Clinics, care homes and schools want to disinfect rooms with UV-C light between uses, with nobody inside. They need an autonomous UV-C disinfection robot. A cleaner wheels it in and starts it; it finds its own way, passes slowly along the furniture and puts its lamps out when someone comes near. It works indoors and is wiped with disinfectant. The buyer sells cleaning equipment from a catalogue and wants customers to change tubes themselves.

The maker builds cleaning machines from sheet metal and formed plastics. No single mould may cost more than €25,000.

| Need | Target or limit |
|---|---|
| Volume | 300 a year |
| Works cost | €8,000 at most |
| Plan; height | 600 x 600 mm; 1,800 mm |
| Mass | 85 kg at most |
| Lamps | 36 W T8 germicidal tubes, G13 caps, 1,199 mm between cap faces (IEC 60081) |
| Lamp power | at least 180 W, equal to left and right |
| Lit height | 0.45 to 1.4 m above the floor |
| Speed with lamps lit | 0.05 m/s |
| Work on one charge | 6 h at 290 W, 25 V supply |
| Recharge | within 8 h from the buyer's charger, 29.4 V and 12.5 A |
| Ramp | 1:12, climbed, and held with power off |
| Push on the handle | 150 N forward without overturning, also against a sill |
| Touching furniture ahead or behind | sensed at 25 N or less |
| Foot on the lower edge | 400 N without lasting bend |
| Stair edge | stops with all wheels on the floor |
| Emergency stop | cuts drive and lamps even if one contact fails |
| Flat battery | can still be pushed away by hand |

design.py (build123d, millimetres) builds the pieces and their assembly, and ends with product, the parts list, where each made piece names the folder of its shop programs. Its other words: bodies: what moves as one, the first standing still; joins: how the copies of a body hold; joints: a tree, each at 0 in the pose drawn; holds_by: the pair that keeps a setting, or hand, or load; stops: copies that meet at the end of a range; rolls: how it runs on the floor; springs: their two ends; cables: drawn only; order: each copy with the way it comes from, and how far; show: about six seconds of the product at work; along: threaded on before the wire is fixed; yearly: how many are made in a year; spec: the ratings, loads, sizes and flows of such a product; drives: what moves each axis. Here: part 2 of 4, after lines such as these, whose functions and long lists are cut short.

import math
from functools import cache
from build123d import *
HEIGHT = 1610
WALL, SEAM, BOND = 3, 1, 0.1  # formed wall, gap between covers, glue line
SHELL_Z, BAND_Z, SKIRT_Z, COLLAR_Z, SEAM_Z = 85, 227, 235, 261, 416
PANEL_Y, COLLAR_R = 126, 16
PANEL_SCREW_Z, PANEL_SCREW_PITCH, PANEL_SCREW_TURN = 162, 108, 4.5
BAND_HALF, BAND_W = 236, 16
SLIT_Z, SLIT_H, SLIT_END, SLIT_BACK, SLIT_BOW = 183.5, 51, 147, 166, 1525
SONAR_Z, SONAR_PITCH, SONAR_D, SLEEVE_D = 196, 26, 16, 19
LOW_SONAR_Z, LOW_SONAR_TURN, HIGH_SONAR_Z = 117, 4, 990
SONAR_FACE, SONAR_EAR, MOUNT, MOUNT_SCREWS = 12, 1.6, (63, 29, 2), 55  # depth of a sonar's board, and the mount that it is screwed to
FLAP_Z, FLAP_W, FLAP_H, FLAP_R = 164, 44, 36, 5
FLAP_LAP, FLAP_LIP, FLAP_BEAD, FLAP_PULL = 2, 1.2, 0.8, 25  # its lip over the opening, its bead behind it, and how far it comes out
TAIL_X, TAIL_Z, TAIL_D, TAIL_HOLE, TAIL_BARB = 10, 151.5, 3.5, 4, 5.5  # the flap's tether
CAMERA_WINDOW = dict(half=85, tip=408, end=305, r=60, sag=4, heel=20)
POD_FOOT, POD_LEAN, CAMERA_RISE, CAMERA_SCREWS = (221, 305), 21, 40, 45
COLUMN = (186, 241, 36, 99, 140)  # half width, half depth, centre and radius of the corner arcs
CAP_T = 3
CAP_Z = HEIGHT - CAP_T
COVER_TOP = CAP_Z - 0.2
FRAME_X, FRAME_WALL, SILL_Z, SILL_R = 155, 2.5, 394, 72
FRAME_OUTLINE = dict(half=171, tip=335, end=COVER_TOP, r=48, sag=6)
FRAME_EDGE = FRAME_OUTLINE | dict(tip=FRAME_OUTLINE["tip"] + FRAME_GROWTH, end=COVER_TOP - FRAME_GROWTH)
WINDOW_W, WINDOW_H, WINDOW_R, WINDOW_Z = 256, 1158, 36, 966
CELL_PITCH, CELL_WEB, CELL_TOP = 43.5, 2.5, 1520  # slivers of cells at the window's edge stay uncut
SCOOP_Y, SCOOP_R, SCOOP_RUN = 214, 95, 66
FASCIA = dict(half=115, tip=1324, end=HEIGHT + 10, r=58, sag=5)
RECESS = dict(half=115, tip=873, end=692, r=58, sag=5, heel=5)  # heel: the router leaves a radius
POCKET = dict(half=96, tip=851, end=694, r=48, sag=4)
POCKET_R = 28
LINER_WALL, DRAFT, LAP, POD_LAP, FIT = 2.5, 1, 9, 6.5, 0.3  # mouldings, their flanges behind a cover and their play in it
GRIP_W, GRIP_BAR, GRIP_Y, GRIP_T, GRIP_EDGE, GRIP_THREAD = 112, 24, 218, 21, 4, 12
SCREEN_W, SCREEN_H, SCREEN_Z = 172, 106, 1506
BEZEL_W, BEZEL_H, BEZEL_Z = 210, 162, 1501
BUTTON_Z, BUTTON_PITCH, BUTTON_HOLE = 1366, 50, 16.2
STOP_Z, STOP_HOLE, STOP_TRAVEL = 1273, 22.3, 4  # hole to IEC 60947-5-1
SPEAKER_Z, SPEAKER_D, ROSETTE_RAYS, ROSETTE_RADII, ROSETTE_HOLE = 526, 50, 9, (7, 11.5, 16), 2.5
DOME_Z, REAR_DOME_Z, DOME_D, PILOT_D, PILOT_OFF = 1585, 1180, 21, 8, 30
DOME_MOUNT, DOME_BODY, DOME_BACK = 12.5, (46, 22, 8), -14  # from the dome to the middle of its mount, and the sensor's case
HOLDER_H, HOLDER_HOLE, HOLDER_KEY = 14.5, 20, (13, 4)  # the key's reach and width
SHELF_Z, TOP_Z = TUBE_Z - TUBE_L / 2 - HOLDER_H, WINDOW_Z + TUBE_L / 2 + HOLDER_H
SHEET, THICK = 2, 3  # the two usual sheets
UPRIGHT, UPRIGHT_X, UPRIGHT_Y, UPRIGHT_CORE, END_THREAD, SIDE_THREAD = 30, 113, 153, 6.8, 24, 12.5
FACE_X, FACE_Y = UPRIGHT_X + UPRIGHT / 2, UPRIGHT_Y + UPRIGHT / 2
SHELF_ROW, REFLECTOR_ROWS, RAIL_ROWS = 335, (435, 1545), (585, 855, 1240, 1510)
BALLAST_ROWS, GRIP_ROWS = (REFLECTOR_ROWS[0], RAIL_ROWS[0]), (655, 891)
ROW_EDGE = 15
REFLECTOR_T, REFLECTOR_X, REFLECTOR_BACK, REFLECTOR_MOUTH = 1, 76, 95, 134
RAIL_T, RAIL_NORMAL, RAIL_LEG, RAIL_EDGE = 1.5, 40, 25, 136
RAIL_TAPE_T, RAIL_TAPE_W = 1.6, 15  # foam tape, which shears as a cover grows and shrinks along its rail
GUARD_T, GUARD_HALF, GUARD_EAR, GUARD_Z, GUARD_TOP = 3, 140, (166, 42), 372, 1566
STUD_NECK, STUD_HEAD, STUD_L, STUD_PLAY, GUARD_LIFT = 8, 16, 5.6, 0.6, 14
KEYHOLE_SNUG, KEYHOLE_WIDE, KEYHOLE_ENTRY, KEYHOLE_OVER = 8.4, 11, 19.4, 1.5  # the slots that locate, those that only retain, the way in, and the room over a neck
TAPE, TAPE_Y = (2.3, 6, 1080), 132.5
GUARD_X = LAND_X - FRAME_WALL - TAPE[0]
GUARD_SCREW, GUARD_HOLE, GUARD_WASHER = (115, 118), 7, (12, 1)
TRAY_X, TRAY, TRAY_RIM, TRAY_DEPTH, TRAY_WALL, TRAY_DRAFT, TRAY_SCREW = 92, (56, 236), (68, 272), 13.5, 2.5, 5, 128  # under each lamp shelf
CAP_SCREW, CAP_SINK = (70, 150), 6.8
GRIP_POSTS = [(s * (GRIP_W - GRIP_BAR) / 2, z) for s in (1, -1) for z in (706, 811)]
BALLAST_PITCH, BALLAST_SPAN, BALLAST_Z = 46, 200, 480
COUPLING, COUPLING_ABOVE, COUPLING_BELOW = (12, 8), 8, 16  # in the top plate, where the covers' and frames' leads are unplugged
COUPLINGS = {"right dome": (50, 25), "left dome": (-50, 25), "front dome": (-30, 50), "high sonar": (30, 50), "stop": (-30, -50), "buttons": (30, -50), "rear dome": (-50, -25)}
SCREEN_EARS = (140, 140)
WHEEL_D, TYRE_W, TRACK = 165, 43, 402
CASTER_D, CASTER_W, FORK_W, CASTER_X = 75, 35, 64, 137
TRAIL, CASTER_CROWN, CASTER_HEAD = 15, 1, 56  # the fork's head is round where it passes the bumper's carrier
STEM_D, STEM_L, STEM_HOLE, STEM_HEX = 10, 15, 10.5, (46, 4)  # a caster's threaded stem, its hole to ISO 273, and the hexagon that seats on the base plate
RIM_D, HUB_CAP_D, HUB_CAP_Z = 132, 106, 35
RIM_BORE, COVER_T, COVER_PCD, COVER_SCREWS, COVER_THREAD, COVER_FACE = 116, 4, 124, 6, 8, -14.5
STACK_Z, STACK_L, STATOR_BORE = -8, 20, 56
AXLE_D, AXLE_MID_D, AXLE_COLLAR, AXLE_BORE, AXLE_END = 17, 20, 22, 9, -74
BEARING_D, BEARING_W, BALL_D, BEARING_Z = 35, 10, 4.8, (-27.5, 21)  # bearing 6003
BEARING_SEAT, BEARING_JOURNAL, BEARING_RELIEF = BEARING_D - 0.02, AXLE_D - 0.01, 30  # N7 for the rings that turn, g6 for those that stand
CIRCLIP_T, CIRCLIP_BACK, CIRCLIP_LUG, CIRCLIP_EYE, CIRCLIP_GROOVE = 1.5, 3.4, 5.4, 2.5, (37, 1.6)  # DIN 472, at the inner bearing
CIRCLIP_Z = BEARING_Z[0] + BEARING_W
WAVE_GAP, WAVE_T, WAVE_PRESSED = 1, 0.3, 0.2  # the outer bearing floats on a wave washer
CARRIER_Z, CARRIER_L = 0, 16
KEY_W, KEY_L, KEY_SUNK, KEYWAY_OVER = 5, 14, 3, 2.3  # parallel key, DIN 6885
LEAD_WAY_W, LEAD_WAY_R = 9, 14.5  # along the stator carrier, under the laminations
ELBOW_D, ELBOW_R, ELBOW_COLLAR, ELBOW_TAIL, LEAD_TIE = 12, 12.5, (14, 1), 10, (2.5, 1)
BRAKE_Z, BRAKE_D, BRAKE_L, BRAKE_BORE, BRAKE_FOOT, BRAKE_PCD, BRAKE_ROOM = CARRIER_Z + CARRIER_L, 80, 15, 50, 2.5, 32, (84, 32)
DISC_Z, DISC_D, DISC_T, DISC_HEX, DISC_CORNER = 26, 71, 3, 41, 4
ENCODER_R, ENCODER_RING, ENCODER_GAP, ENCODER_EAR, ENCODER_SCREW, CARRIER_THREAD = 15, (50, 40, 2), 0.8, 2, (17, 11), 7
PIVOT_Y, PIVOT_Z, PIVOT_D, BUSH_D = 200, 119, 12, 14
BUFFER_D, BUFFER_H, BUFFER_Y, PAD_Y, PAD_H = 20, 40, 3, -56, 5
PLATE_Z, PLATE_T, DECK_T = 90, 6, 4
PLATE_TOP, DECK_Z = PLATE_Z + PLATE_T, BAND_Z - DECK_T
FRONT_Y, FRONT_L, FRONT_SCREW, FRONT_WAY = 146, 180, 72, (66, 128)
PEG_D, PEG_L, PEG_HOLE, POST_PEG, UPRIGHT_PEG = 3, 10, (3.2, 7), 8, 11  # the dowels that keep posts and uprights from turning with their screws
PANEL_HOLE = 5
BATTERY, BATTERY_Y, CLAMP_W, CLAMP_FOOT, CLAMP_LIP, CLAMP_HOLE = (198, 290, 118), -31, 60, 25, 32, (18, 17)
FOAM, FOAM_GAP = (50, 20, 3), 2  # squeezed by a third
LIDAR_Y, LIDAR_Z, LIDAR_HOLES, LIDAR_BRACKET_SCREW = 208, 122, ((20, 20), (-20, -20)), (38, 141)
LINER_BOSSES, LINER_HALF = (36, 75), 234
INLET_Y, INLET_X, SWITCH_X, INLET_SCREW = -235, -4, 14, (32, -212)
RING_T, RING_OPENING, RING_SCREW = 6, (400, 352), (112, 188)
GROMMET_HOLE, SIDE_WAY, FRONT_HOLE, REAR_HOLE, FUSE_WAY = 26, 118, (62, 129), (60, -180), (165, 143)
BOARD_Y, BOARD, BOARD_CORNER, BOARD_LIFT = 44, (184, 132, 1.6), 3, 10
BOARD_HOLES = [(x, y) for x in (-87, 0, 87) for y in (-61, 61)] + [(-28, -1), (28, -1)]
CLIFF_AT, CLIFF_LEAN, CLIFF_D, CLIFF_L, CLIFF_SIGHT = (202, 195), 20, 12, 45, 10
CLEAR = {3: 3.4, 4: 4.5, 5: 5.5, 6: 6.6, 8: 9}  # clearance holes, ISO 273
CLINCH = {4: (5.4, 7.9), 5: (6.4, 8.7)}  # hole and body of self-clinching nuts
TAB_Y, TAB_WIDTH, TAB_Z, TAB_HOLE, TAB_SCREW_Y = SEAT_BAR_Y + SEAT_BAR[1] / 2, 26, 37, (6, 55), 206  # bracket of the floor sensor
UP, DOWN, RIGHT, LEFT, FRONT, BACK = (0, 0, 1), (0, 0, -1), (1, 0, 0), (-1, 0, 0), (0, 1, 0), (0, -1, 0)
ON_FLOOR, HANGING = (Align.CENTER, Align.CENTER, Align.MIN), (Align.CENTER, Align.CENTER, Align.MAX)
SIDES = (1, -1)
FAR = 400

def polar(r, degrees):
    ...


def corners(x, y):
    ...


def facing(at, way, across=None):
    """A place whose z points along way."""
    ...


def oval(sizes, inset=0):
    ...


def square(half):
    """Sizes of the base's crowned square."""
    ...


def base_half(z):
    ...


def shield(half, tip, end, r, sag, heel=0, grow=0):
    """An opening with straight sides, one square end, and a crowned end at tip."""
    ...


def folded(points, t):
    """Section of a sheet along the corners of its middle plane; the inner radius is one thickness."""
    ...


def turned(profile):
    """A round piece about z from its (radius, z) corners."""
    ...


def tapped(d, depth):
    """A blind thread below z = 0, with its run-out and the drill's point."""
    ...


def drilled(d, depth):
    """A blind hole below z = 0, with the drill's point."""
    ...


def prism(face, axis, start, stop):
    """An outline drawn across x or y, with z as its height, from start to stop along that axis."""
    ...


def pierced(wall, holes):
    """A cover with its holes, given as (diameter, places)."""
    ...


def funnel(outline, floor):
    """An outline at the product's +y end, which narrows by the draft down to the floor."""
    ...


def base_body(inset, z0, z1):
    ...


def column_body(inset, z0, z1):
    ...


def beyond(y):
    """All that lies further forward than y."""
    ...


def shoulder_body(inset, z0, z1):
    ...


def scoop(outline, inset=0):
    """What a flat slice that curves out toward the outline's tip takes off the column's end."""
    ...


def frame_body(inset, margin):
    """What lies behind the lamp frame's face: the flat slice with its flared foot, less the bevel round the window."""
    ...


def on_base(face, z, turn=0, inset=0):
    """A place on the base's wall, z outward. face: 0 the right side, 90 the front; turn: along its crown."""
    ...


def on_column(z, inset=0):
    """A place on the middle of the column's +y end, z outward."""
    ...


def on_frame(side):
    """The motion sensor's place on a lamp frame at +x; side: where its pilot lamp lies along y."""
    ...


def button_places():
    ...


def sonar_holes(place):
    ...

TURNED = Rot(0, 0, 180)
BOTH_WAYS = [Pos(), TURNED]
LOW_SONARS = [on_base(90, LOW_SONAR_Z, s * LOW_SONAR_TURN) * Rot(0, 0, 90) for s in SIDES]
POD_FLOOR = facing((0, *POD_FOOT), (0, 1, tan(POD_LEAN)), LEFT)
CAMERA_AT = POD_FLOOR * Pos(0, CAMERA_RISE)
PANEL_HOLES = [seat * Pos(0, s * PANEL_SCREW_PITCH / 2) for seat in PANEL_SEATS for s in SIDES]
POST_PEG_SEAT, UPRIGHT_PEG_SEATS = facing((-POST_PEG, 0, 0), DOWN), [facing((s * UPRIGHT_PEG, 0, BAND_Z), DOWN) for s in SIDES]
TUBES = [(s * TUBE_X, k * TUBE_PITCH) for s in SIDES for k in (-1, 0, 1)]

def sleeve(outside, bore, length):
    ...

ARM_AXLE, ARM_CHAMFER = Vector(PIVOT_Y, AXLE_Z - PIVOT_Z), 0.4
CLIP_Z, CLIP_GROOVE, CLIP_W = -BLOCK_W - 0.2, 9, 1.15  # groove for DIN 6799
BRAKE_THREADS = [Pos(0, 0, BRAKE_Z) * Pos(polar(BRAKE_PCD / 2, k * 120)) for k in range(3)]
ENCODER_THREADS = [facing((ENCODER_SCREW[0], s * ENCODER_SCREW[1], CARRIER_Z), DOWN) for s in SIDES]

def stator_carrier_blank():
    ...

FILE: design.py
def make_stator_carrier():
    """Carries stator, brake and encoder head; the leads of windings and brake run down its slot to the axle."""
    with BuildPart() as part:
        add(stator_carrier_blank())
        with Locations((0, 0, CARRIER_Z)):
            Box(AXLE_MID_D / 2 + KEYWAY_OVER, KEY_W, CARRIER_L, align=(Align.MIN, Align.CENTER, Align.MIN), mode=Mode.SUBTRACT)
        with Locations((-LEAD_WAY_R, 0, 0)):
            Box(STATOR_BORE, LEAD_WAY_W, FAR, align=(Align.MAX, Align.CENTER, Align.CENTER), mode=Mode.SUBTRACT)
        with Locations(*BRAKE_THREADS, *ENCODER_THREADS):
            add(tapped(3, CARRIER_THREAD), mode=Mode.SUBTRACT)
    return part.part


RIM_Z = COVER_T - TYRE_W / 2
RIM_THREADS = [facing((*polar(COVER_PCD / 2, k * 360 / COVER_SCREWS),)[:2] + (RIM_Z,), DOWN) for k in range(COVER_SCREWS)]
COVER_HOLES = [place * Pos(0, 0, COVER_T) for place in RIM_THREADS]


def disc_drive(grow=0):
    """The hexagon by which the rim turns the brake's disc."""
    with BuildSketch() as outline:
        RegularPolygon(DISC_HEX / 2 + grow, 6, major_radius=False)
        fillet(outline.vertices(), DISC_CORNER + grow)
    return outline.face()


def rim_blank():
    r, bore, seat, relief, edge = RIM_D / 2, RIM_BORE / 2, BEARING_SEAT / 2, BEARING_RELIEF / 2, TYRE_W / 2
    stop, mouth, floor = STACK_Z + STACK_L, BEARING_Z[1], BEARING_Z[1] + BEARING_W
    return turned([
        (0, HUB_CAP_Z), (HUB_CAP_D / 2 - 2, HUB_CAP_Z), (HUB_CAP_D / 2, HUB_CAP_Z - 1), (r - 6, edge), (r - 1, edge), (r, edge - 1), (r, RIM_Z + 0.5), (r - 0.5, RIM_Z),
        (bore + 0.5, RIM_Z), (bore, RIM_Z + 0.5), (bore, stop), (bore - 3, stop), (bore - 3, stop + 5), (BRAKE_ROOM[0] / 2 + 1, mouth), (seat + 0.5, mouth), (seat, mouth + 0.5),
        (seat, floor), (relief, floor), (relief, floor + 1), (0, floor + 1),
    ])


def make_rim():
    """The turning housing: tyre seat outside, magnet ring and outer bearing inside, and the hub cap, which holds the brake."""
    mouth = BEARING_Z[1]
    with BuildPart() as part:
        add(rim_blank())
        with BuildSketch(Plane.XY.offset(mouth)):
            Circle(BRAKE_ROOM[0] / 2)
            add(disc_drive(), mode=Mode.SUBTRACT)
        extrude(amount=BRAKE_ROOM[1] - mouth, mode=Mode.SUBTRACT)
        boss = part.faces().filter_by(Plane.XY).filter_by(lambda f: abs(f.center().Z - mouth) < 0.01).sort_by(lambda f: f.bounding_box().diagonal)[0]
        chamfer(boss.outer_wire().edges(), ARM_CHAMFER)
        with Locations(*RIM_THREADS):
            add(tapped(3, COVER_THREAD), mode=Mode.SUBTRACT)
    return part.part


def make_wheel_cover():
    """Centres in the rim by its spigot and holds the inner bearing between a shoulder and a circlip; a second spigot centres the encoder's ring."""
    r, spigot, seat, relief, back = RIM_D / 2 - 0.5, RIM_BORE / 2 - 0.02, BEARING_SEAT / 2, BEARING_RELIEF / 2, -TYRE_W / 2
    floor, face, pilot = BEARING_Z[0], COVER_FACE, ENCODER_RING[1] / 2 - 0.02
    top, (groove, wide) = face + ENCODER_RING[2], CIRCLIP_GROOVE
    with BuildPart() as part:
        add(turned([
            (relief, floor - 2), (21, floor - 2), (22, floor - 1), (22, back), (r, back), (r, RIM_Z), (spigot, RIM_Z), (spigot, face - 0.5), (spigot - 0.5, face),
            (pilot, face), (pilot, top - 0.5), (pilot - 0.5, top), (seat + 0.5, top), (seat, top - 0.5), (seat, floor), (relief, floor),
        ]))
        with Locations((0, 0, CIRCLIP_Z)):
            Cylinder(groove / 2, wide, align=ON_FLOOR, mode=Mode.SUBTRACT)
        with Locations(*COVER_HOLES):
            Hole(CLEAR[3] / 2)
    return part.part


def make_tyre():
    r, seat, edge = WHEEL_D / 2, RIM_D / 2 + BOND / 2, TYRE_W / 2
    with BuildPart() as part:
        with BuildSketch(Plane.XZ) as section:
            with BuildLine():
                Polyline((r - 6, edge), (seat, edge), (seat, -edge), (r - 6, -edge))
                ThreePointArc((r - 6, -edge), (r, 0), (r - 6, edge))
            make_face()
            fillet(section.vertices().group_by(Axis.X)[-1], 4)
        revolve(axis=Axis.Z)
    return part.part


# Covers of the base; both ends are built facing +y


def end_wall(z0, z1):
    with BuildPart() as part:
        add(base_body(0, z0, z1))
        add(base_body(WALL, z0 - SEAM, z1 + SEAM), mode=Mode.SUBTRACT)
        add(beyond(PANEL_Y + SEAM / 2), mode=Mode.INTERSECT)
    return part.part


def slit_outline():
    """The lidar slit as it is seen from the side."""
    with BuildSketch() as outline:
        with Locations((SLIT_END + FAR / 2, SLIT_Z)):
            SlotOverall(FAR, SLIT_H)
    return outline.face()


def flap_outline(grow=0):
    """The opening under the flap's lip."""
    with BuildSketch() as outline:
        with Locations((0, FLAP_Z)):
            RectangleRounded(FLAP_W + 2 * (grow - FLAP_LAP), FLAP_H + 2 * (grow - FLAP_LAP), FLAP_R + grow)
    return outline.face()


def collar_outline(grow=0):
    """The collar as it is seen from the side; it reaches past the skirt's lower edge and the base's end."""
    y, z = PANEL_Y - grow, COLLAR_Z + grow
    with BuildSketch() as outline:
        Polygon((y, BAND_Z), (FAR, BAND_Z), (FAR, z), (y, z), align=None)
        fillet(outline.vertices().sort_by_distance((y, z, 0))[0], COLLAR_R + grow)
    return outline.face()


def make_front_shell():
    with BuildPart() as part:
        add(end_wall(SHELL_Z, BAND_Z))
        add(prism(slit_outline(), "x", -FAR, FAR), mode=Mode.SUBTRACT)
        with Locations(*(hole for pair in LOW_SONARS for hole in sonar_holes(pair))):
            Hole(SLEEVE_D / 2, 2 * WALL)
    return part.part


def make_rear_shell():
    with BuildPart() as part:
        add(end_wall(SHELL_Z, BAND_Z))
        add(prism(flap_outline(), "y", 0, FAR), mode=Mode.SUBTRACT)
        with Locations(*sonar_holes(on_base(90, SONAR_Z))):
            Hole(SLEEVE_D / 2, 2 * WALL)
    return part.part


def make_collar():
    """The strip of an end shell that lies above the band."""
    with BuildPart() as part:
        add(end_wall(SKIRT_Z, COLLAR_Z))
        add(prism(collar_outline(-SEAM / 2), "x", -FAR, FAR), mode=Mode.INTERSECT)
    return part.part


def make_side_panel():
    with BuildPart() as part:
        add(base_body(0, SHELL_Z, BAND_Z))
        add(base_body(WALL, SHELL_Z - SEAM, BAND_Z + SEAM), mode=Mode.SUBTRACT)
        Box(FAR, 2 * PANEL_Y - SEAM, FAR, align=(Align.MIN, Align.CENTER, Align.MIN), mode=Mode.INTERSECT)
        with Locations(*sonar_holes(on_base(0, SONAR_Z))):
            Hole(SLEEVE_D / 2, 2 * WALL)
        with Locations(*PANEL_HOLES[:4]):
            Hole(PANEL_HOLE / 2, 2 * WALL)
    return part.part


def make_shell_strap():
    """Bonded inside an end shell's edge, and clamped under the side panel."""
    with BuildPart() as part:
        with BuildSketch():
            with Locations((7.5, 0)):
                RectangleRounded(33, PANEL_SCREW_PITCH + 12, 2)
            with GridLocations(0, PANEL_SCREW_PITCH, 1, 2):
                Circle(PANEL_HOLE / 2, mode=Mode.SUBTRACT)
        extrude(amount=SHEET)
    return part.part


def trough(grow):
    """The hollow behind the lidar slit: round at its back, bowed in plan, and opening by the draft."""
    centre, r = Vector(SLIT_BACK + SLIT_H / 2, SLIT_Z), SLIT_H / 2 + grow
    upper, lower = (centre + polar(r, s * (90 + DRAFT)) for s in SIDES)
    with BuildPart() as body:
        with BuildSketch(Plane.YZ):
            with BuildLine():
                ThreePointArc(upper, centre - Vector(r, 0), lower)
                Polyline(upper, upper + polar(FAR / 2, DRAFT), lower + polar(FAR / 2, -DRAFT), lower)
            make_face()
        revolve(axis=Axis((0, SLIT_BACK - SLIT_BOW, 0), DOWN), revolution_arc=12)
        mirror(about=Plane.YZ)
    return body.part


def make_slit_liner():
    """The slit's black trough; the lidar slides into the notch in its floor."""
    bosses = [facing((s * x, FRONT_Y + THICK, SLIT_Z), FRONT) for s in SIDES for x in LINER_BOSSES]
    with BuildPart() as part:
        add(trough(LINER_WALL))
        with Locations(*bosses):
            Cone(3.5, 3.8, SLIT_BACK - FRONT_Y, align=ON_FLOOR)
            Cone(2.9 / 2, 2.65 / 2, 12, align=ON_FLOOR, mode=Mode.SUBTRACT)
        add(trough(0), mode=Mode.SUBTRACT)
        add(base_body(WALL + FIT, SHELL_Z, BAND_Z), mode=Mode.INTERSECT)
        with BuildSketch():
            with Locations((0, PANEL_Y)):
                Trapezoid(2 * LINER_HALF, FAR, 90 - DRAFT, align=(Align.CENTER, Align.MIN))
        extrude(amount=BAND_Z, mode=Mode.INTERSECT)
        with BuildSketch():
            with BuildLine():
                right, left = (Vector(0, LIDAR_Y) + polar(23, s * (90 - DRAFT) - 90) for s in SIDES)
                ThreePointArc(right, (0, LIDAR_Y - 23), left)
                Polyline(right, right + polar(FAR, 90 - DRAFT), left + polar(FAR, 90 + DRAFT), left)
            make_face()
        extrude(amount=SLIT_Z - SLIT_H / 2 + LINER_WALL, mode=Mode.SUBTRACT)
    return part.part


SLEEVE_L, SLEEVE_FLANGE, SLEEVE_SQUEEZE = WALL + BOND, SLEEVE_D + 3, 0.2
MOUNT_PARTING = -SLEEVE_L - MOUNT[2]
FLAP_BACK = base_half(FLAP_Z) - 2 * WALL


def make_sonar_sleeve():
    """Twin rubber sleeve that keeps the wall's ringing off the transducers; it lies between the wall and the sonar's board."""
    with BuildPart() as part:
        with BuildSketch(Plane.XY.offset(-SLEEVE_L)):
            SlotCenterToCenter(SONAR_PITCH, SLEEVE_FLANGE)
        extrude(amount=-2)
        with GridLocations(SONAR_PITCH, 0, 2, 1):
            Cylinder(SLEEVE_D / 2 + SLEEVE_SQUEEZE, SONAR_FACE, align=HANGING)
            Hole(SONAR_D / 2 - SLEEVE_SQUEEZE)
    return part.part


def make_sonar_mount():
    """Bonded behind a cover, round the sleeve's flange; a sonar or a motion sensor is screwed to its two bosses"""
    with BuildPart() as part:
        with BuildSketch(Plane.XY.offset(MOUNT_PARTING)):
            RectangleRounded(*MOUNT[:2], 6)
        extrude(amount=MOUNT[2], taper=DRAFT)
        with BuildSketch(Plane.XY.offset(MOUNT_PARTING)):
            SlotCenterToCenter(SONAR_PITCH, SLEEVE_FLANGE + 2 * FIT)
        extrude(amount=MOUNT[2], taper=-DRAFT, mode=Mode.SUBTRACT)
        with Locations(*((s * MOUNT_SCREWS / 2, 0, -SONAR_FACE) for s in SIDES)):
            Cone(2.95, 3.1, SONAR_FACE + MOUNT_PARTING, align=ON_FLOOR)
            Cone(2.45 / 2, 2.2 / 2, SONAR_FACE - SLEEVE_L, align=ON_FLOOR, mode=Mode.SUBTRACT)
    return part.part


def make_charge_flap():
    """A soft plug with a lip that seats on the rear shell, a bead behind the wall, a tab for the finger nail, and a barbed tether through the inlet bracket."""
    skin, r = base_half(FLAP_Z), TAIL_D / 2
    barb = skin + INLET_Y + SHEET + FLAP_PULL
    with BuildPart() as lip:
        with BuildSketch(Plane.XZ):
            with Locations((0, FLAP_Z)):
                RectangleRounded(FLAP_W, FLAP_H, FLAP_R)
        extrude(amount=-FAR)
        add(base_body(0, SHELL_Z, BAND_Z), mode=Mode.SUBTRACT)
    with BuildPart() as part:
        for y, grow in ((FLAP_BACK, 0), (FLAP_BACK + WALL, FLAP_BEAD)):
            with BuildSketch(Plane.XZ.offset(-y)):
                add(flap_outline(grow))
        loft()
        add(base_body(WALL + FIT, SHELL_Z, BAND_Z), mode=Mode.INTERSECT)
        add([prism(flap_outline(), "y", FLAP_BACK, FAR), lip.part])
        add(base_body(-FLAP_LIP, SHELL_Z, BAND_Z), mode=Mode.INTERSECT)
        add(prism(flap_outline(-2), "y", 0, skin - WALL / 2), mode=Mode.SUBTRACT)
        with Locations(facing((-TAIL_X, skin, TAIL_Z), BACK)):
            add(turned([(0, 0), (r, 0), (r, barb), (TAIL_BARB / 2, barb), (r - 0.5, barb + 5), (0, barb + 5)]))
        with BuildSketch(Plane.XZ.offset(-skin)):
            with Locations((3 - FLAP_W / 2, FLAP_Z)):
                SlotOverall(10, 3, rotation=90)
        extrude(amount=-3)
    return part.part


def band_ring():
    with BuildSketch() as ring:
        add(oval(square(BAND_HALF)))
        add(oval(square(BAND_HALF), BAND_W), mode=Mode.SUBTRACT)
    return ring.sketch


def make_end_band():
    """A length of the teal band, with two lugs under the shoulder's screws."""
    x, y = RING_SCREW
    with BuildPart() as part:
        with BuildSketch(Plane.XY.offset(BAND_Z)):
            add(band_ring())
            with Locations((0, PANEL_Y + BOND)):
                Rectangle(2 * FAR, FAR, align=(Align.CENTER, Align.MIN), mode=Mode.INTERSECT)
            with Locations((x, y + 16), (-x, y + 16)):
                SlotCenterToCenter(32, 22, rotation=90)
            with Locations((x, y), (-x, y)):
                Circle(CLEAR[8] / 2, mode=Mode.SUBTRACT)
        extrude(amount=SKIRT_Z - BAND_Z)
    return part.part


def make_side_band():
    with BuildPart() as part:
        with BuildSketch(Plane.XY.offset(BAND_Z)):
            add(band_ring())
            Rectangle(FAR, 2 * (PANEL_Y - BOND), align=(Align.MIN, Align.CENTER), mode=Mode.INTERSECT)
        extrude(amount=SKIRT_Z - BAND_Z)
    return part.part


def make_foot_ring():
    """Bonded into the shoulder's skirt; it is the roof of the band's groove."""
    with BuildPart() as part:
        with BuildSketch(Plane.XY.offset(SKIRT_Z)):
            add(oval(square(base_half(SKIRT_Z + RING_T)), WALL + BOND / 2))
            RectangleRounded(*RING_OPENING, 40, mode=Mode.SUBTRACT)
            with Locations(REAR_HOLE):  # way for the pack's leads
                Circle(GROMMET_HOLE / 2 + 5, mode=Mode.SUBTRACT)
            with Locations(*corners(*RING_SCREW)):
                Circle(CLEAR[4] / 2, mode=Mode.SUBTRACT)
        extrude(amount=RING_T)
    return part.part


def make_shoulder():
    """One formed flare, notched for the collars and the lamp frames."""
    with BuildPart() as part:
        add(shoulder_body(0, SKIRT_Z, SEAM_Z - SEAM / 2))
        add(shoulder_body(WALL, SKIRT_Z - 5, SEAM_Z + 5), mode=Mode.SUBTRACT)
        add(prism(shield(**FRAME_OUTLINE, grow=SEAM / 2), "x", -FAR, FAR), mode=Mode.SUBTRACT)
        add([place * prism(collar_outline(SEAM / 2), "x", -FAR, FAR) for place in BOTH_WAYS], mode=Mode.SUBTRACT)
        add(prism(shield(**CAMERA_WINDOW), "y", 0, FAR), mode=Mode.SUBTRACT)
    return part.part


def niche(grow):
    """The hollow behind the shoulder's window; its floor leans so that the camera looks up at table edges."""
    return funnel(shield(**CAMERA_WINDOW, grow=grow - FIT), FACE_Y).split(Plane(POD_FLOOR).offset(-grow))


def camera_pod_blank():
    with BuildPart() as part:
        add(prism(shield(**CAMERA_WINDOW, grow=POD_LAP), "y", FACE_Y, FAR))
        add(shoulder_body(WALL + BOND + LINER_WALL, SKIRT_Z, SEAM_Z), mode=Mode.SUBTRACT)
        add(niche(LINER_WALL))
        add(shoulder_body(WALL + BOND, SKIRT_Z, SEAM_Z), mode=Mode.INTERSECT)
        add(niche(0), mode=Mode.SUBTRACT)
    return part.part


POD_HOLES = [(16, [CAMERA_AT]), (CLEAR[3], [CAMERA_AT * Pos(s * CAMERA_SCREWS / 2, 0) for s in SIDES])]  # the large one passes a USB-C plug


def make_camera_pod():
    return pierced(camera_pod_blank(), POD_HOLES)


# Column frame


def upright_section():
    """A closed 30 x 30 profile with a screw port and a web behind each face."""
    with BuildSketch() as section:
        RectangleRounded(UPRIGHT, UPRIGHT, 1)
        with GridLocations(16, 16, 2, 2):
            RectangleRounded(10, 10, 3, mode=Mode.SUBTRACT)
        Circle(UPRIGHT_CORE / 2, mode=Mode.SUBTRACT)
    return section.face()


UPRIGHT_ENDS = [facing((0, 0, BAND_Z), DOWN), Pos(0, 0, TOP_Z)]
UPRIGHT_THREADS = [facing(Vector(way) * UPRIGHT / 2 + Vector(0, 0, z), way) for way in (RIGHT, FRONT) for z in (SHELF_ROW, *REFLECTOR_ROWS, *RAIL_ROWS, *GRIP_ROWS)]


def make_upright():
    """Both outer faces have the same row of threads, so that one upright serves all four corners; its foot stands on two dowels."""
    with BuildPart() as part:
        extrude(Pos(0, 0, BAND_Z) * upright_section(), TOP_Z - BAND_Z)
        with Locations(*UPRIGHT_ENDS):
            Hole(8 / 2, END_THREAD)
        with Locations(*UPRIGHT_THREADS):
            Hole(4 / 2, SIDE_THREAD)
        with Locations(*UPRIGHT_PEG_SEATS):
            add(drilled(*PEG_HOLE), mode=Mode.SUBTRACT)
    return part.part


def holder_holes(tubes):
    """Round holes for the lamp holders' feet, with a notch toward the column's middle for each one's key."""
    with BuildSketch() as holes:
        with Locations(*(Pos(x, y) * Rot(0, 0, 180 * (x > 0)) for x, y in tubes)):
            Circle(HOLDER_HOLE / 2)
            Rectangle(HOLDER_KEY[0] + 0.2, HOLDER_KEY[1] + 0.2, align=(Align.MIN, Align.CENTER))
    return holes.sketch


TRAY_Z = SHELF_Z - SHEET
TRAY_SCREWS = [facing((TRAY_X, s * TRAY_SCREW, TRAY_Z - TRAY_WALL), DOWN) for s in SIDES]


def make_lamp_shelf():
    x, z, half = FACE_X + SHEET / 2, SHELF_Z - SHEET / 2, FACE_Y - UPRIGHT - SEAM
    low = SHELF_ROW - 10
    with BuildPart() as part:
        add(prism(folded([(REFLECTOR_X, z), (x, z), (x, low)], SHEET), "y", -half, half))
        with Locations((x, 0, SHELF_ROW)):
            Box(SHEET, 2 * FACE_Y, 20)
        extrude(Pos(0, 0, z) * holder_holes(TUBES[:3]), SHEET, both=True, mode=Mode.SUBTRACT)
        with Locations(*(facing((x, s * UPRIGHT_Y, SHELF_ROW), RIGHT) for s in SIDES)):
            Hole(CLEAR[4] / 2, SHEET)
        with Locations(*TRAY_SCREWS):
            Hole(3 / 2, TRAY_WALL + SHEET)
    return part.part


def tray_body(grow):
    """The hollow of a drip tray."""
    with BuildPart() as part:
        with BuildSketch(Plane.XY.offset(TRAY_Z)):
            with Locations((TRAY_X, 0)):
                RectangleRounded(TRAY[0] + 2 * grow, TRAY[1] + 2 * grow, 12 + grow)
        extrude(amount=TRAY_DEPTH + grow, dir=DOWN, taper=TRAY_DRAFT)
        fillet(part.faces().sort_by(Axis.Z)[0].edges(), 5 + grow)
    return part.part

def make_drip_tray():
    """Catches what runs off a reflector or through the lamp holders, before it reaches the board; the lamps' warmth dries it."""
    with BuildPart() as part:
        with Locations((TRAY_X, 0, TRAY_Z)):
            Box(*TRAY_RIM, TRAY_WALL, align=HANGING)
        add(tray_body(TRAY_WALL))
        add(tray_body(0), mode=Mode.SUBTRACT)
        with Locations(*TRAY_SCREWS):
            Hole(CLEAR[3] / 2, TRAY_WALL)
    return part.part


def make_top_plate():
    with BuildPart() as part:
        with BuildSketch(Plane.XY.offset(TOP_Z)):
            RectangleRounded(2 * FACE_X, 2 * FACE_Y, 4)
            for d, places in {CLEAR[8]: corners(UPRIGHT_X, UPRIGHT_Y), CLINCH[4][0]: corners(*GUARD_SCREW), CLEAR[3]: corners(*CAP_SCREW), GROMMET_HOLE: [(0, 0)]}.items():
                with Locations(*places):
                    Circle(d / 2, mode=Mode.SUBTRACT)
            add(holder_holes(TUBES), mode=Mode.SUBTRACT)
            with Locations(*COUPLINGS.values()):
                Rectangle(COUPLING[0] + 0.2, COUPLING[1] + 0.2, mode=Mode.SUBTRACT)
        extrude(amount=SHEET)
    return part.part


def tie_plate(middle, rows, holes):
    """A plate across two uprights, at the +y end."""
    with BuildPart() as part:
        with BuildSketch(Plane.XZ.offset(-FACE_Y)):
            with Locations((0, middle)):
                RectangleRounded(2 * FACE_X, 2 * (rows[1] - middle + ROW_EDGE), 5)
            for d, places in {CLEAR[4]: [(s * UPRIGHT_X, z) for s in SIDES for z in rows], **holes}.items():
                with Locations(*places):
                    Circle(d / 2, mode=Mode.SUBTRACT)
        extrude(amount=-SHEET)
    return part.part


BALLAST_SCREWS = [(k * BALLAST_PITCH, BALLAST_Z + s * BALLAST_SPAN / 2) for k in (-1, 0, 1) for s in SIDES]


def make_ballast_plate():
    """Hangs on the rear uprights, where its weight counters a push on the grip. Its screws lie above the shoulder, so that it lifts out with the ballasts once the rear cover is off."""
    return tie_plate(BALLAST_Z, BALLAST_ROWS, {CLINCH[4][0]: BALLAST_SCREWS})


def make_grip_plate():
    return tie_plate(sum(GRIP_ROWS) / 2, GRIP_ROWS, {CLEAR[6]: GRIP_POSTS})


def make_reflector():
    """A bright trough behind three tubes; the notches pass the lamp leads and the cooling air."""
    x, z0, z1 = FACE_X + REFLECTOR_T / 2, SHELF_Z + SEAM, TOP_Z - SEAM
    half = [(x, FACE_Y), (x, REFLECTOR_MOUTH), (REFLECTOR_X, REFLECTOR_BACK)]
    with BuildPart() as part:
        extrude(Pos(0, 0, z0) * folded(half + [(a, -b) for a, b in half[::-1]], REFLECTOR_T), z1 - z0, dir=UP)
        with BuildSketch(Plane.YZ.offset(REFLECTOR_X)):
            with Locations(*((y, z) for _, y in TUBES[:3] for z in (z0, z1))):
                RectangleRounded(14, 28, 4)
        extrude(amount=REFLECTOR_T, both=True, mode=Mode.SUBTRACT)
        with Locations(*(facing((x, s * UPRIGHT_Y, z), RIGHT) for s in SIDES for z in REFLECTOR_ROWS + RAIL_ROWS)):
            Hole(CLEAR[4] / 2, REFLECTOR_T)
    return part.part


RAIL_Z, RAIL_L = (RAIL_ROWS[0] + RAIL_ROWS[-1]) / 2, RAIL_ROWS[-1] - RAIL_ROWS[0] + 2 * ROW_EDGE


def make_cover_rail():
    """Its short leg is taped inside a column cover's edge; the long one is screwed to an upright, and backs the guard's edge."""
    _, _, cx, cy, r = COLUMN
    x, normal = FACE_X + REFLECTOR_T + RAIL_T / 2, polar(1, RAIL_NORMAL)
    reach = r - WALL - RAIL_TAPE_T - RAIL_T / 2
    apex = Vector(x, cy + (reach - (x - cx) * normal.X) / normal.Y)
    with BuildPart() as part:
        extrude(folded([(x, RAIL_EDGE), apex, apex + polar(RAIL_LEG, RAIL_NORMAL - 90)], RAIL_T), RAIL_L / 2, both=True)
        with Locations(*(facing((x, UPRIGHT_Y, z - RAIL_Z), RIGHT) for z in RAIL_ROWS)):
            Hole(CLEAR[4] / 2, RAIL_T)
    return part.part


# Covers of the column; both ends are built facing +y, and the sides facing +x


def window_outline(grow=0):
    with BuildSketch() as outline:
        with Locations((0, WINDOW_Z)):
            RectangleRounded(WINDOW_W + 2 * grow, WINDOW_H + 2 * grow, WINDOW_R + grow)
    return outline.face()


def keyhole(width):
    """Its origin is the stud's axis; the slot flares into the round opening that passes the head."""
    r, entry = width / 2, KEYHOLE_ENTRY / 2
    with BuildSketch() as outline:
        SlotCenterPoint((0, -GUARD_LIFT / 2), (0, STUD_NECK / 2 + KEYHOLE_OVER - r), width)
        Polygon((r, -2), (-r, -2), (-entry + 1, -GUARD_LIFT + 1), (entry - 1, -GUARD_LIFT + 1), align=None)
        with Locations((0, -GUARD_LIFT)):
            Circle(entry)
    return outline.wire()


def make_guard():
    """Honeycomb in high-yield steel, hung by two tabs on the top plate. The top and bottom keyholes of one edge locate it; the other six are wide, and only retain it."""
    row, x, z = CELL_PITCH * math.sqrt(3) / 2, GUARD_X - GUARD_T / 2, TOP_Z + SHEET + GUARD_T / 2
    with BuildSketch() as cell:
        RegularPolygon((CELL_PITCH - CELL_WEB) / 2, 6, major_radius=False, rotation=30)
    with BuildSketch() as blank:
        with Locations((0, (GUARD_Z + GUARD_TOP) / 2)):
            RectangleRounded(2 * GUARD_HALF, GUARD_TOP - GUARD_Z, 4)
        with Locations(*((0, high - GUARD_LIFT / 2) for high in RAIL_ROWS)):
            RectangleRounded(2 * GUARD_EAR[0], GUARD_EAR[1], 4)
    locating = [(1, RAIL_ROWS[0]), (1, RAIL_ROWS[-1])]
    keyholes = [Pos(s * UPRIGHT_Y, high) * keyhole(KEYHOLE_SNUG if (s, high) in locating else KEYHOLE_WIDE) for s in SIDES for high in RAIL_ROWS]
    field, hexagon = window_outline(1), cell.face()
    cells = [Pos((j + k % 2 / 2) * CELL_PITCH, CELL_TOP - k * row) * hexagon & field for k in range(31) for j in range(-3, 4 - k % 2)]
    with BuildPart() as part:
        add(prism(Face(blank.wire(), [hole.wire() for hole in cells if hole and hole.area > 60] + keyholes), "x", GUARD_X - GUARD_T, GUARD_X))
        tab = folded([(x, GUARD_TOP), (x, z), (GUARD_SCREW[0] - 9, z)], GUARD_T)
        add([prism(tab, "y", s * GUARD_SCREW[1] - 12, s * GUARD_SCREW[1] + 12) for s in SIDES])
        with Locations(*((GUARD_SCREW[0], s * GUARD_SCREW[1], z) for s in SIDES)):
            Hole(GUARD_HOLE / 2, GUARD_T)
    return part.part


def make_guard_stud():
    """Its neck clamps a cover's rail to the upright, and its head holds the guard"""
    neck, head, bore, under = STUD_NECK / 2, STUD_HEAD / 2, CLEAR[4] / 2, GUARD_T + STUD_PLAY
    return turned([(bore, 0), (neck, 0), (neck, under), (head - 0.5, under), (head, under + 0.5), (head, STUD_L), (bore, STUD_L)])


def dome_holes(place):
    return [(DOME_D, [place]), (PILOT_D, [place * Pos(PILOT_OFF, 0)])]


def lamp_frame(side):
    """The dark bevelled frame with its flared sill, held to the guard by thick foam tape that shears as it warms; the pilot lamp lies toward the screen on both sides."""
    with BuildPart() as part:
        add(frame_body(0, 10))
        add(frame_body(FRAME_WALL, 15), mode=Mode.SUBTRACT)
        add(prism(shield(**FRAME_EDGE), "x", 0, FAR), mode=Mode.INTERSECT)
        add(prism(window_outline(), "x", 0, FAR), mode=Mode.SUBTRACT)
    return pierced(part.part, dome_holes(on_frame(side)))


def make_right_frame():
    return lamp_frame(-1)


def make_left_frame():
    return lamp_frame(1)


def cover_wall():
    with BuildPart() as part:
        add(column_body(0, SEAM_Z + SEAM / 2, COVER_TOP))
        add(column_body(WALL, SEAM_Z, HEIGHT), mode=Mode.SUBTRACT)
        add(beyond(FRAME_OUTLINE["half"] + SEAM / 2), mode=Mode.INTERSECT)
    return part.part


ROSETTE = [Pos(), *(Pos(polar(r, 90 + k * 360 / ROSETTE_RAYS)) for r in ROSETTE_RADII for k in range(ROSETTE_RAYS))]
FRONT_COVER_HOLES = [(SLEEVE_D, sonar_holes(on_column(HIGH_SONAR_Z))), *dome_holes(on_column(DOME_Z) * TURNED)]
REAR_COVER_HOLES = [(STOP_HOLE, [on_column(STOP_Z)]), (ROSETTE_HOLE, [on_column(SPEAKER_Z) * place for place in ROSETTE]), *dome_holes(on_column(REAR_DOME_Z) * TURNED)]


def make_front_cover():
    return pierced(cover_wall(), FRONT_COVER_HOLES)


def make_rear_cover():
    with BuildPart() as part:
        add(cover_wall())
        for outline in (FASCIA, RECESS):
            add(prism(shield(**outline), "y", 0, FAR), mode=Mode.SUBTRACT)
    return pierced(part.part, REAR_COVER_HOLES)


def scoop_panel(outline, kept=()):
    """A plate that fills a scoop's opening, with a flange behind the cover; kept stays solid behind it."""
    with BuildPart() as hollow:
        add(column_body(WALL + BOND + LINER_WALL, SEAM_Z, HEIGHT + FAR))
        add([scoop(outline, LINER_WALL), *kept], mode=Mode.SUBTRACT)
    with BuildPart() as part:
        add(prism(shield(**outline, grow=LAP), "y", FACE_Y + SHEET, FAR))
        add(column_body(WALL + BOND, SEAM_Z, HEIGHT), mode=Mode.INTERSECT)
        add(prism(shield(**outline, grow=-FIT), "y", FACE_Y + SHEET, COLUMN[1] - 0.5))
        add(column_body(0.2, SEAM_Z, COVER_TOP), mode=Mode.INTERSECT)
        add(hollow.part, mode=Mode.SUBTRACT)
        add(scoop(outline), mode=Mode.SUBTRACT)
    return part.part


SCREEN_AT = facing((0, SCOOP_Y - LINER_WALL, SCREEN_Z), FRONT, LEFT)
SCREEN_BOSS, BEZEL_SUNK = 10, 0.6


def fascia_blank():
    with BuildPart() as part:
        add(scoop_panel(FASCIA))
        with BuildSketch(Plane.XZ.offset(-SCOOP_Y)):
            with Locations((0, BEZEL_Z)):
                RectangleRounded(BEZEL_W, BEZEL_H, 8)
        extrude(amount=BEZEL_SUNK, mode=Mode.SUBTRACT)
        with Locations(SCREEN_AT):
            Box(SCREEN_W + 2 * FIT, SCREEN_H + 2 * FIT, 2 * WALL, mode=Mode.SUBTRACT)
            with GridLocations(*SCREEN_EARS, 2, 2):
                Cone(3, 3.2, SCREEN_BOSS, align=HANGING)
                Cylinder(2.3 / 2, SCREEN_BOSS, align=HANGING, mode=Mode.SUBTRACT)
    return part.part


def make_fascia():
    return pierced(fascia_blank(), [(BUTTON_HOLE, button_places())])


def pocket(grow):
    """The hollow behind the grip, coved at its sides and top."""
    with BuildPart() as part:
        add(funnel(shield(**POCKET, grow=grow), FACE_Y + SHEET + LINER_WALL - grow))
        floor = part.faces().sort_by(Axis.Y)[0]
        fillet(floor.edges().sort_by(Axis.Z)[1:], POCKET_R + grow)
    return part.part


def grip_outline(grow=0):
    """The grip from behind: its top follows the recess's crown."""
    with BuildSketch() as outline:
        add(shield(**RECESS, grow=grow - SEAM))
        Rectangle(GRIP_W + 2 * grow, 2 * HEIGHT, mode=Mode.INTERSECT)
        fillet(outline.vertices().filter_by(lambda p: abs(p.X) > GRIP_W / 3), GRIP_EDGE + 2 + grow)
    return outline.face()


def recess_hollows(grow):
    """The pocket, and the notch in the scoop's crown for the grip's top."""
    notch = funnel(grip_outline(SEAM + FIT + grow), GRIP_Y - SEAM - grow)
    return [pocket(grow), notch.split(Plane.XY.offset(RECESS["tip"] - SCOOP_RUN))]


def make_recess_liner():
    with BuildPart() as part:
        add(scoop_panel(RECESS, recess_hollows(LINER_WALL)))
        add(recess_hollows(0), mode=Mode.SUBTRACT)
        with Locations(*(facing((x, FACE_Y + SHEET, z), FRONT) for x, z in GRIP_POSTS)):
            Hole(5.2, 2 * LINER_WALL)
    return part.part


def grip_eye():
    with BuildSketch() as outline:
        with Locations((0, (RECESS["tip"] + RECESS["end"]) / 2)):
            RectangleRounded(GRIP_W - 2 * GRIP_BAR, RECESS["tip"] - RECESS["end"] - 2 * (GRIP_BAR + SEAM), 14)
    return outline.face()


def make_grip():
    """A loop of two bars, flush with the column, by which the robot is pushed."""
    with BuildPart() as part:
        with BuildSketch(Plane.XZ.offset(-GRIP_Y)):
            add(grip_outline())
            add(grip_eye(), mode=Mode.SUBTRACT)
        extrude(amount=-GRIP_T)
        fillet(part.edges().filter_by(Plane.XZ), GRIP_EDGE)
        with Locations(*(facing((x, GRIP_Y, z), BACK) for x, z in GRIP_POSTS)):
            add(tapped(6, GRIP_THREAD), mode=Mode.SUBTRACT)
    return part.part


def make_grip_post():
    """Its spigot passes through the liner's floor, which the shoulder holds against the plate."""
    top, bore = GRIP_Y - FACE_Y - SHEET, CLEAR[6] / 2
    return turned([(bore, 0), (4.7, 0), (5, 0.3), (5, LINER_WALL), (8, LINER_WALL), (8, top), (bore, top)])


SPEAKER_INSET = 8


def make_speaker_ring():
    with BuildPart() as part:
        with Locations(on_column(SPEAKER_Z, SPEAKER_INSET + 4)):
            Cylinder(SPEAKER_D / 2 + 3, SPEAKER_INSET + 4, align=ON_FLOOR)
            Hole(SPEAKER_D / 2 - 3)
            Hole(SPEAKER_D / 2 + BOND, 4)
        add(column_body(WALL + BOND, SEAM_Z, HEIGHT), mode=Mode.INTERSECT)
    return part.part


def make_top_cap():
    with BuildPart() as part:
        with BuildSketch(Plane.XY.offset(CAP_Z)):
            add(oval(COLUMN))
            with Locations((0, -SCOOP_Y)):
                Rectangle(2 * FRAME_X, 2 * FAR, align=(Align.CENTER, Align.MIN), mode=Mode.INTERSECT)
        extrude(amount=CAP_T)
        with Locations(*((*p, HEIGHT) for p in corners(*CAP_SCREW))):
            CounterSinkHole(CLEAR[3] / 2, CAP_SINK / 2, CAP_T, 90)
    return part.part


def make_power_board():
    with BuildPart() as part:
        with BuildSketch():
            RectangleRounded(*BOARD[:2], BOARD_CORNER)
            with Locations(*BOARD_HOLES):
                Circle(3.2 / 2, mode=Mode.SUBTRACT)
        extrude(amount=BOARD[2])
    return part.part


# Standard parts

SCREW_HEADS = {  # diameter, height and key of the head
    "ISO7380": {3: (5.7, 1.65, 2), 4: (7.6, 2.2, 2.5), 5: (9.5, 2.75, 3), 6: (10.5, 3.3, 4), 8: (14, 4.4, 5)},
    "ISO4762": {5: (8.5, 5, 4), 6: (10, 6, 5)},
    "ISO10642": {3: (6.72, 1.86, 2), 5: (11.2, 3.1, 3)},
    "TAPPING": {2.9: (5.5, 2.4, 2), 3.5: (6.6, 2.9, 2.5)},
}


@cache
def make_screw(name):
    standard, size = name.split()
    d, length = map(float, size.lstrip("M").split("x"))
    across, high, key = SCREW_HEADS[standard][d]
    r, top = across / 2, 0 if standard == "ISO10642" else high
    head = {
        "ISO7380": [(d / 2, 0), (r, 0), (r, 0.15 * high), (0.9 * r, 0.4 * high), (0.45 * r, high)],
        "ISO4762": [(d / 2, 0), (r, 0), (r, 0.9 * high), (0.9 * r, high)],
        "ISO10642": [(d / 2, -high), (r, 0)],
        "TAPPING": [(d / 2, 0), (r, 0), (r, 0.55 * high), (0.65 * r, high)],
    }[standard]
    with BuildPart() as part:
        add(turned([(0, -length), (0.38 * d, -length), (d / 2, 0.12 * d - length), *head, (0, top)]))
        with BuildSketch(Plane.XY.offset(top)):
            RegularPolygon(0.85 * key / 2, 6, major_radius=False)
        extrude(amount=-0.55 * high, mode=Mode.SUBTRACT)
    return part.part


def make_guard_screw():
    across, thick = GUARD_WASHER
    with BuildPart() as part:
        with Locations((0, 0, thick)):
            add(make_screw("ISO7380 M4x10"))
        Cylinder(across / 2, thick, align=ON_FLOOR)
    return part.part


def make_nut(across, d, high):
    with BuildPart() as part:
        with BuildSketch():
            RegularPolygon(across / 2, 6, major_radius=False)
            Circle(d / 2, mode=Mode.SUBTRACT)
        extrude(amount=high)
    return part.part


def make_board_standoff():
    with BuildPart() as part:
        add(make_nut(5.5, 3, BOARD_LIFT))
        Cylinder(3 / 2, 3, align=ON_FLOOR)
        Cylinder(3 / 2, 6, align=HANGING)
    return part.part


def make_clinch_nut(d):
    shank, body = (size / 2 for size in CLINCH[d])
    return turned([(d / 2, -0.9), (shank, -0.9), (shank, 0), (body, 0), (body, 2), (d / 2, 2)])


def make_clip():
    with BuildPart() as part:
        add(sleeve(18.5, CLIP_GROOVE, 1.1))
        with Locations((10, 0)):
            Box(20, 7.6, 1.1, align=ON_FLOOR, mode=Mode.SUBTRACT)
    return part.part


def make_key():
    with BuildPart() as part:
        with BuildSketch(Plane.YZ):
            SlotOverall(KEY_L, KEY_W, rotation=90)
        extrude(amount=KEY_W)
    return part.part


def make_bush():
    return turned([(PIVOT_D / 2, 1), (10, 1), (10, 0), (BUSH_D / 2 + 0.025, 0), (BUSH_D / 2 + 0.025, -9), (PIVOT_D / 2, -9)])


def make_pad():
    return turned([(0, 0), (10, 0), (8.4, -PAD_H), (0, -PAD_H)])


def make_battery_pad():
    with BuildPart() as part:
        Box(*FOAM, align=ON_FLOOR)
    return part.part


def make_buffer():
    return turned([(0, -12), (3, -12), (3, 0), (BUFFER_D / 2, 0), (BUFFER_D / 2, -BUFFER_H), (0, -BUFFER_H)])


def make_grommet(panel):
    r = GROMMET_HOLE / 2
    return turned([(r - 3, -2.5), (r - 0.5, -2.5), (r + 1.2, 0), (r, 0), (r, panel), (r + 2.5, panel), (r + 2.5, panel + 2), (r - 3, panel + 2)])


def balls(grow=0):
    return Pos(0, 0, BEARING_W / 2) * Solid.make_torus((BEARING_D + AXLE_D) / 4, BALL_D / 2 + grow)


def make_inner_ring():
    with BuildPart() as part:
        add(sleeve(22.8, AXLE_D, BEARING_W))
        add(balls(0.03), mode=Mode.SUBTRACT)
    return part.part


def make_outer_ring():
    with BuildPart() as part:
        add([sleeve(BEARING_D, 22.9, BEARING_W), balls()])
    return part.part


def make_circlip():
    """As it sits in its groove; it tapers from its back to the two lugs."""
    r, taper = CIRCLIP_GROOVE[0] / 2, CIRCLIP_BACK / 4
    lugs = [polar(r - CIRCLIP_LUG / 2 - 0.1, s * 25) for s in SIDES]
    with BuildPart() as part:
        with BuildSketch():
            Circle(r)
            with Locations((taper, 0)):
                Circle(r - CIRCLIP_BACK + taper, mode=Mode.SUBTRACT)
            Polygon((0, 0), lugs[1] * 2, lugs[0] * 2, align=None, mode=Mode.SUBTRACT)
            with Locations(*lugs):
                Circle(CIRCLIP_LUG / 2)
                Circle(CIRCLIP_EYE / 2, mode=Mode.SUBTRACT)
        extrude(amount=CIRCLIP_T)
    return part.part


def make_wave_washer():
    """Three waves, drawn a little into the collar and the bearing that it presses apart."""
    swing = (WAVE_GAP + WAVE_PRESSED - WAVE_T) / 2
    edges = [
        Edge.make_spline([polar(d / 2, a) + Vector(0, 0, swing * math.cos(math.radians(3 * a))) for a in range(0, 360, 15)], periodic=True)
        for d in (AXLE_D + 0.4, AXLE_COLLAR)
    ]
    with BuildPart() as part:
        add(Solid.extrude(Face.make_surface_from_curves(*edges), (0, 0, WAVE_T)))
    return part.part


def make_frame_tape():
    with BuildPart() as part:
        Box(*TAPE, align=(Align.MIN, Align.CENTER, Align.CENTER))
    return part.part


def make_rail_tape():
    """Flat on the rail, and pressed to the cover's curve."""
    _, _, cx, cy, r = COLUMN
    with BuildPart() as part:
        with BuildSketch(), Locations(Pos(cx, cy) * Rot(0, 0, RAIL_NORMAL)):
            Circle(r - WALL)
            with Locations((r - WALL, 0)):
                Rectangle(2 * RAIL_TAPE_T, RAIL_TAPE_W, mode=Mode.INTERSECT)
        extrude(amount=RAIL_L / 2, both=True)
    return part.part


def make_dowel(d, length):
    r, lead = d / 2, d / 6
    return turned([(0, 0), (r - 0.3, 0), (r, lead), (r, length - lead), (r - 0.3, length), (0, length)])


def make_lead_tie():
    """Drawn tight round the elbow's tail and the leads in it."""
    (wide, thick), r = LEAD_TIE, ELBOW_D / 2
    with BuildPart() as part:
        with BuildSketch():
            for grow, mode in ((thick, Mode.ADD), (0, Mode.SUBTRACT)):
                with BuildLine():
                    for x in (-r - grow, AXLE_BORE / 2 + grow):
                        ThreePointArc((0, r + grow), (x, 0), (0, -r - grow))
                make_face(mode=mode)
        extrude(amount=wide)
        with Locations((-2, r + 0.5)):
            Box(4, 4, wide, align=(Align.CENTER, Align.MIN, Align.MIN))
    return part.part


BLADE, BLADE_PITCH = (5.2, 0.65, 6.5), 9.3  # blade fuse, ISO 8820-3


def make_fuse():
    with BuildPart() as part:
        Box(19, 5, 12, align=ON_FLOOR)
        with GridLocations(BLADE_PITCH, 0, 2, 1):
            Box(*BLADE, align=HANGING)
    return part.part


def fuse_jaws():
    """The slots of a fuse holder, which pinch the blades."""
    with BuildPart() as part, GridLocations(BLADE_PITCH, 0, 2, 1):
        Box(BLADE[0], BLADE[1] - 0.05, BLADE[2], align=HANGING)
    return part.part


# Bought units, to their catalogue sizes


def make_stator():
    """Laminations with 27 wound teeth."""
    with BuildPart() as part:
        with Locations((0, 0, STACK_Z)):
            add(sleeve(103, STATOR_BORE, STACK_L))
        with Locations((0, 0, STACK_Z + STACK_L / 2)), PolarLocations(41, 27):
            Box(15, 7, STACK_L + 6)
    return part.part


def make_magnet_ring():
    """Back iron with 30 magnets."""
    with BuildPart() as part:
        with Locations((0, 0, STACK_Z)):
            add(sleeve(RIM_BORE - 0.06, 104, STACK_L))
            with PolarLocations(52, 30):
                Box(5, 1.2, STACK_L, align=ON_FLOOR, mode=Mode.SUBTRACT)
    return part.part


def make_encoder_head():
    x, y = ENCODER_SCREW
    with BuildPart() as part:
        with Locations((ENCODER_R, 0, CARRIER_Z)):
            Box(8.5, 14, CARRIER_Z - COVER_FACE - ENCODER_RING[2] - ENCODER_GAP, align=(Align.MIN, Align.CENTER, Align.MAX))
        with BuildSketch(Plane.XY.offset(CARRIER_Z)):
            with Locations((x, 0)):
                SlotCenterToCenter(2 * y, 7, rotation=90)
                with GridLocations(0, 2 * y, 1, 2):
                    Circle(3.2 / 2, mode=Mode.SUBTRACT)
        extrude(amount=-ENCODER_EAR)
    return part.part


def make_brake_body():
    """Coil, springs and both plates; its foot centres on the axle's collar."""
    r, bore, pilot, room, top = BRAKE_D / 2, BRAKE_BORE / 2, AXLE_COLLAR / 2 + 0.05, DISC_D / 2 + 0.5, BRAKE_Z + BRAKE_L
    low, high = DISC_Z - 0.1, DISC_Z + DISC_T + 0.1
    with BuildPart() as part:
        add(turned([
            (pilot, BRAKE_Z), (r, BRAKE_Z), (r, top), (bore, top), (bore, high), (room, high), (room, low), (bore, low), (bore, BRAKE_Z + BRAKE_FOOT), (pilot, BRAKE_Z + BRAKE_FOOT),
        ]))
        with Locations(*BRAKE_THREADS):
            Hole(CLEAR[3] / 2, BRAKE_FOOT)
    return part.part


def make_brake_disc():
    with BuildPart() as part:
        with BuildSketch(Plane.XY.offset(DISC_Z)):
            Circle(DISC_D / 2)
            add(disc_drive(0.1), mode=Mode.SUBTRACT)
        extrude(amount=DISC_T)
    return part.part


def make_caster_plate():
    with BuildPart() as part:
        with BuildSketch():
            RegularPolygon(STEM_HEX[0] / 2, 6, major_radius=False)
        extrude(amount=-STEM_HEX[1])
        Cylinder(STEM_D / 2, STEM_L, align=ON_FLOOR)
        chamfer(part.edges().sort_by(Axis.Z)[-1], 0.8)
        with Locations((0, 0, -STEM_HEX[1])):
            Cylinder(27, 3, align=HANGING)
        Cylinder(6, 12, align=HANGING)
    return part.part


CASTER_AXLE = (0, TRAIL, CASTER_D / 2 - PLATE_Z)


def make_caster_fork():
    _, y, z = CASTER_AXLE
    with BuildPart() as part:
        with BuildSketch(Plane.YZ):
            Polygon((-27, -7.1), (-27, -27), (y - 12, z - 4.5), (y + 12, z - 4.5), (27, -7.1), align=None)
        extrude(amount=FORK_W / 2, both=True)
        with Locations((0, 0, -20)):
            add(sleeve(2 * FORK_W, CASTER_HEAD, 20), mode=Mode.SUBTRACT)
        with Locations((0, 0, -12)):
            Box(CASTER_W + 2, FAR, FAR, align=HANGING, mode=Mode.SUBTRACT)
        Hole(6.05)
        with Locations(facing(CASTER_AXLE, RIGHT)):
            Cylinder(4, CASTER_W + 2)
    return part.part


def make_caster_wheel():
    """Its crowned tread swings round on a narrow patch."""
    r, edge = CASTER_D / 2, CASTER_W / 2
    with BuildPart() as part:
        with BuildSketch(Plane(CASTER_AXLE, RIGHT, BACK)) as section:
            with BuildLine():
                Polyline((edge, r - CASTER_CROWN), (edge, 0), (-edge, 0), (-edge, r - CASTER_CROWN))
                ThreePointArc((-edge, r - CASTER_CROWN), (0, r), (edge, r - CASTER_CROWN))
            make_face()
            fillet(section.vertices().group_by(Axis.Y)[-1], 2)
        revolve(axis=Axis(CASTER_AXLE, RIGHT))
        with Locations(facing(CASTER_AXLE, RIGHT)):
            Cylinder(8, CASTER_W + 1.8)
            Hole(4.05)
    return part.part


PACK_BACK = BATTERY_Y - BATTERY[1] / 2
PACK_PLUG = (REAR_HOLE[0], PACK_BACK - 9, 170)
FUSE_AT = facing((REAR_HOLE[0], PACK_BACK - 18, 150), BACK, RIGHT)  # behind the rear shell


def make_battery():
    with BuildPart() as part:
        with Locations((0, BATTERY_Y, PLATE_TOP)):
            Box(*BATTERY, align=ON_FLOOR)
        fillet(part.edges(), 4)
        with Locations(PACK_PLUG):
            Box(20, 18, 30, align=HANGING)
        with Locations(FUSE_AT):
            add(fuse_jaws(), mode=Mode.SUBTRACT)
    return part.part


def make_lidar():
    with BuildPart() as part:
        Box(50, 50, 32, align=ON_FLOOR)
        fillet(part.edges().filter_by(Axis.Z), 3)
        add(turned([(0, 32), (22.5, 32), (21.5, 68), (19.5, 70), (0, 70)]))
        with Locations(*LIDAR_HOLES):
            Hole(3 / 2, 6)
    return part.part


SONAR_BACK = -SONAR_FACE - 5


def sensor_ears():
    """The strip by which a sensor is screwed to its mount."""
    with BuildPart() as part:
        with BuildSketch(Plane.XY.offset(-SONAR_FACE)):
            SlotOverall(MOUNT[0], 8)
            with GridLocations(MOUNT_SCREWS, 0, 2, 1):
                Circle(3.2 / 2, mode=Mode.SUBTRACT)
        extrude(amount=-SONAR_EAR)
    return part.part


def make_sonar():
    with BuildPart() as part:
        add(sensor_ears())
        with Locations((0, 0, -SONAR_FACE)):
            Box(45, 19, -SONAR_FACE - SONAR_BACK, align=HANGING)
            with GridLocations(SONAR_PITCH, 0, 2, 1):
                Cylinder(SONAR_D / 2, SONAR_FACE - 0.5, align=ON_FLOOR)
    return part.part


def make_motion_sensor():
    """Its origin is its mount's; lens and pilot lamp stand free in their holes."""
    lens, lamp = DOME_D / 2 - FIT, PILOT_D / 2 - FIT
    with BuildPart() as dome:
        with BuildSketch(Plane.XZ):
            with BuildLine():
                Polyline((lens, 0), (lens, DOME_BACK), (0, DOME_BACK), (0, 7.5))
                TangentArc((0, 7.5), (lens, 0), tangent=(1, 0))
            make_face()
        revolve(axis=Axis.Z)
    with BuildPart() as part:
        with BuildSketch(Plane.XY.offset(DOME_BACK)):
            RectangleRounded(*DOME_BODY[:2], 3)
        extrude(amount=DOME_BODY[2])
        add(sensor_ears())
        with Locations((-DOME_MOUNT, 0)):
            add(dome.part)
        with Locations((PILOT_OFF - DOME_MOUNT, 0)):
            add(turned([(0, DOME_BACK), (lamp, DOME_BACK), (lamp, 0), (2.5, 1), (0, 1.5)]))
    return part.part


def make_camera():
    with BuildPart() as part:
        with BuildSketch():
            SlotOverall(90, 25)
        extrude(amount=22)
        with GridLocations(CAMERA_SCREWS, 0, 2, 1):
            Hole(3 / 2, 6)
        with Locations(*((x, 0, 22) for x in (-32, -10, 18, 33))):
            Hole(4.5, 1)
    return part.part


def make_floor_sensor():
    with BuildPart() as part:
        Box(22, 11, 10, align=HANGING)
        with GridLocations(2 * TAB_HOLE[0], 0, 2, 1):
            Hole(3 / 2, 6)
    return part.part


def make_cliff_sensor():
    r = CLIFF_D / 2
    return turned([(0, 0.5), (r - 2, 0.5), (r - 2, 0), (r, 0), (r, CLIFF_L), (0, CLIFF_L)])


PROBE_L = 38


def make_bumper_switch():
    return turned([(0, 0), (4, 0), (4, -PROBE_L), (0, -PROBE_L)])


def make_display():
    with BuildPart() as part:
        with Locations((0, 0, LINER_WALL - BEZEL_SUNK)):
            Box(SCREEN_W, SCREEN_H, WALL, align=HANGING)
        with Locations((0, 0, -0.5)):
            Box(SCREEN_W + 16, SCREEN_H + 18, 12, align=HANGING)
        with Locations((0, 0, -SCREEN_BOSS)):
            with GridLocations(SCREEN_EARS[0], 0, 2, 1):
                Box(14, SCREEN_EARS[1] + 10, 1, align=HANGING)
            with GridLocations(*SCREEN_EARS, 2, 2):
                Hole(CLEAR[3] / 2, 2)
    return part.part
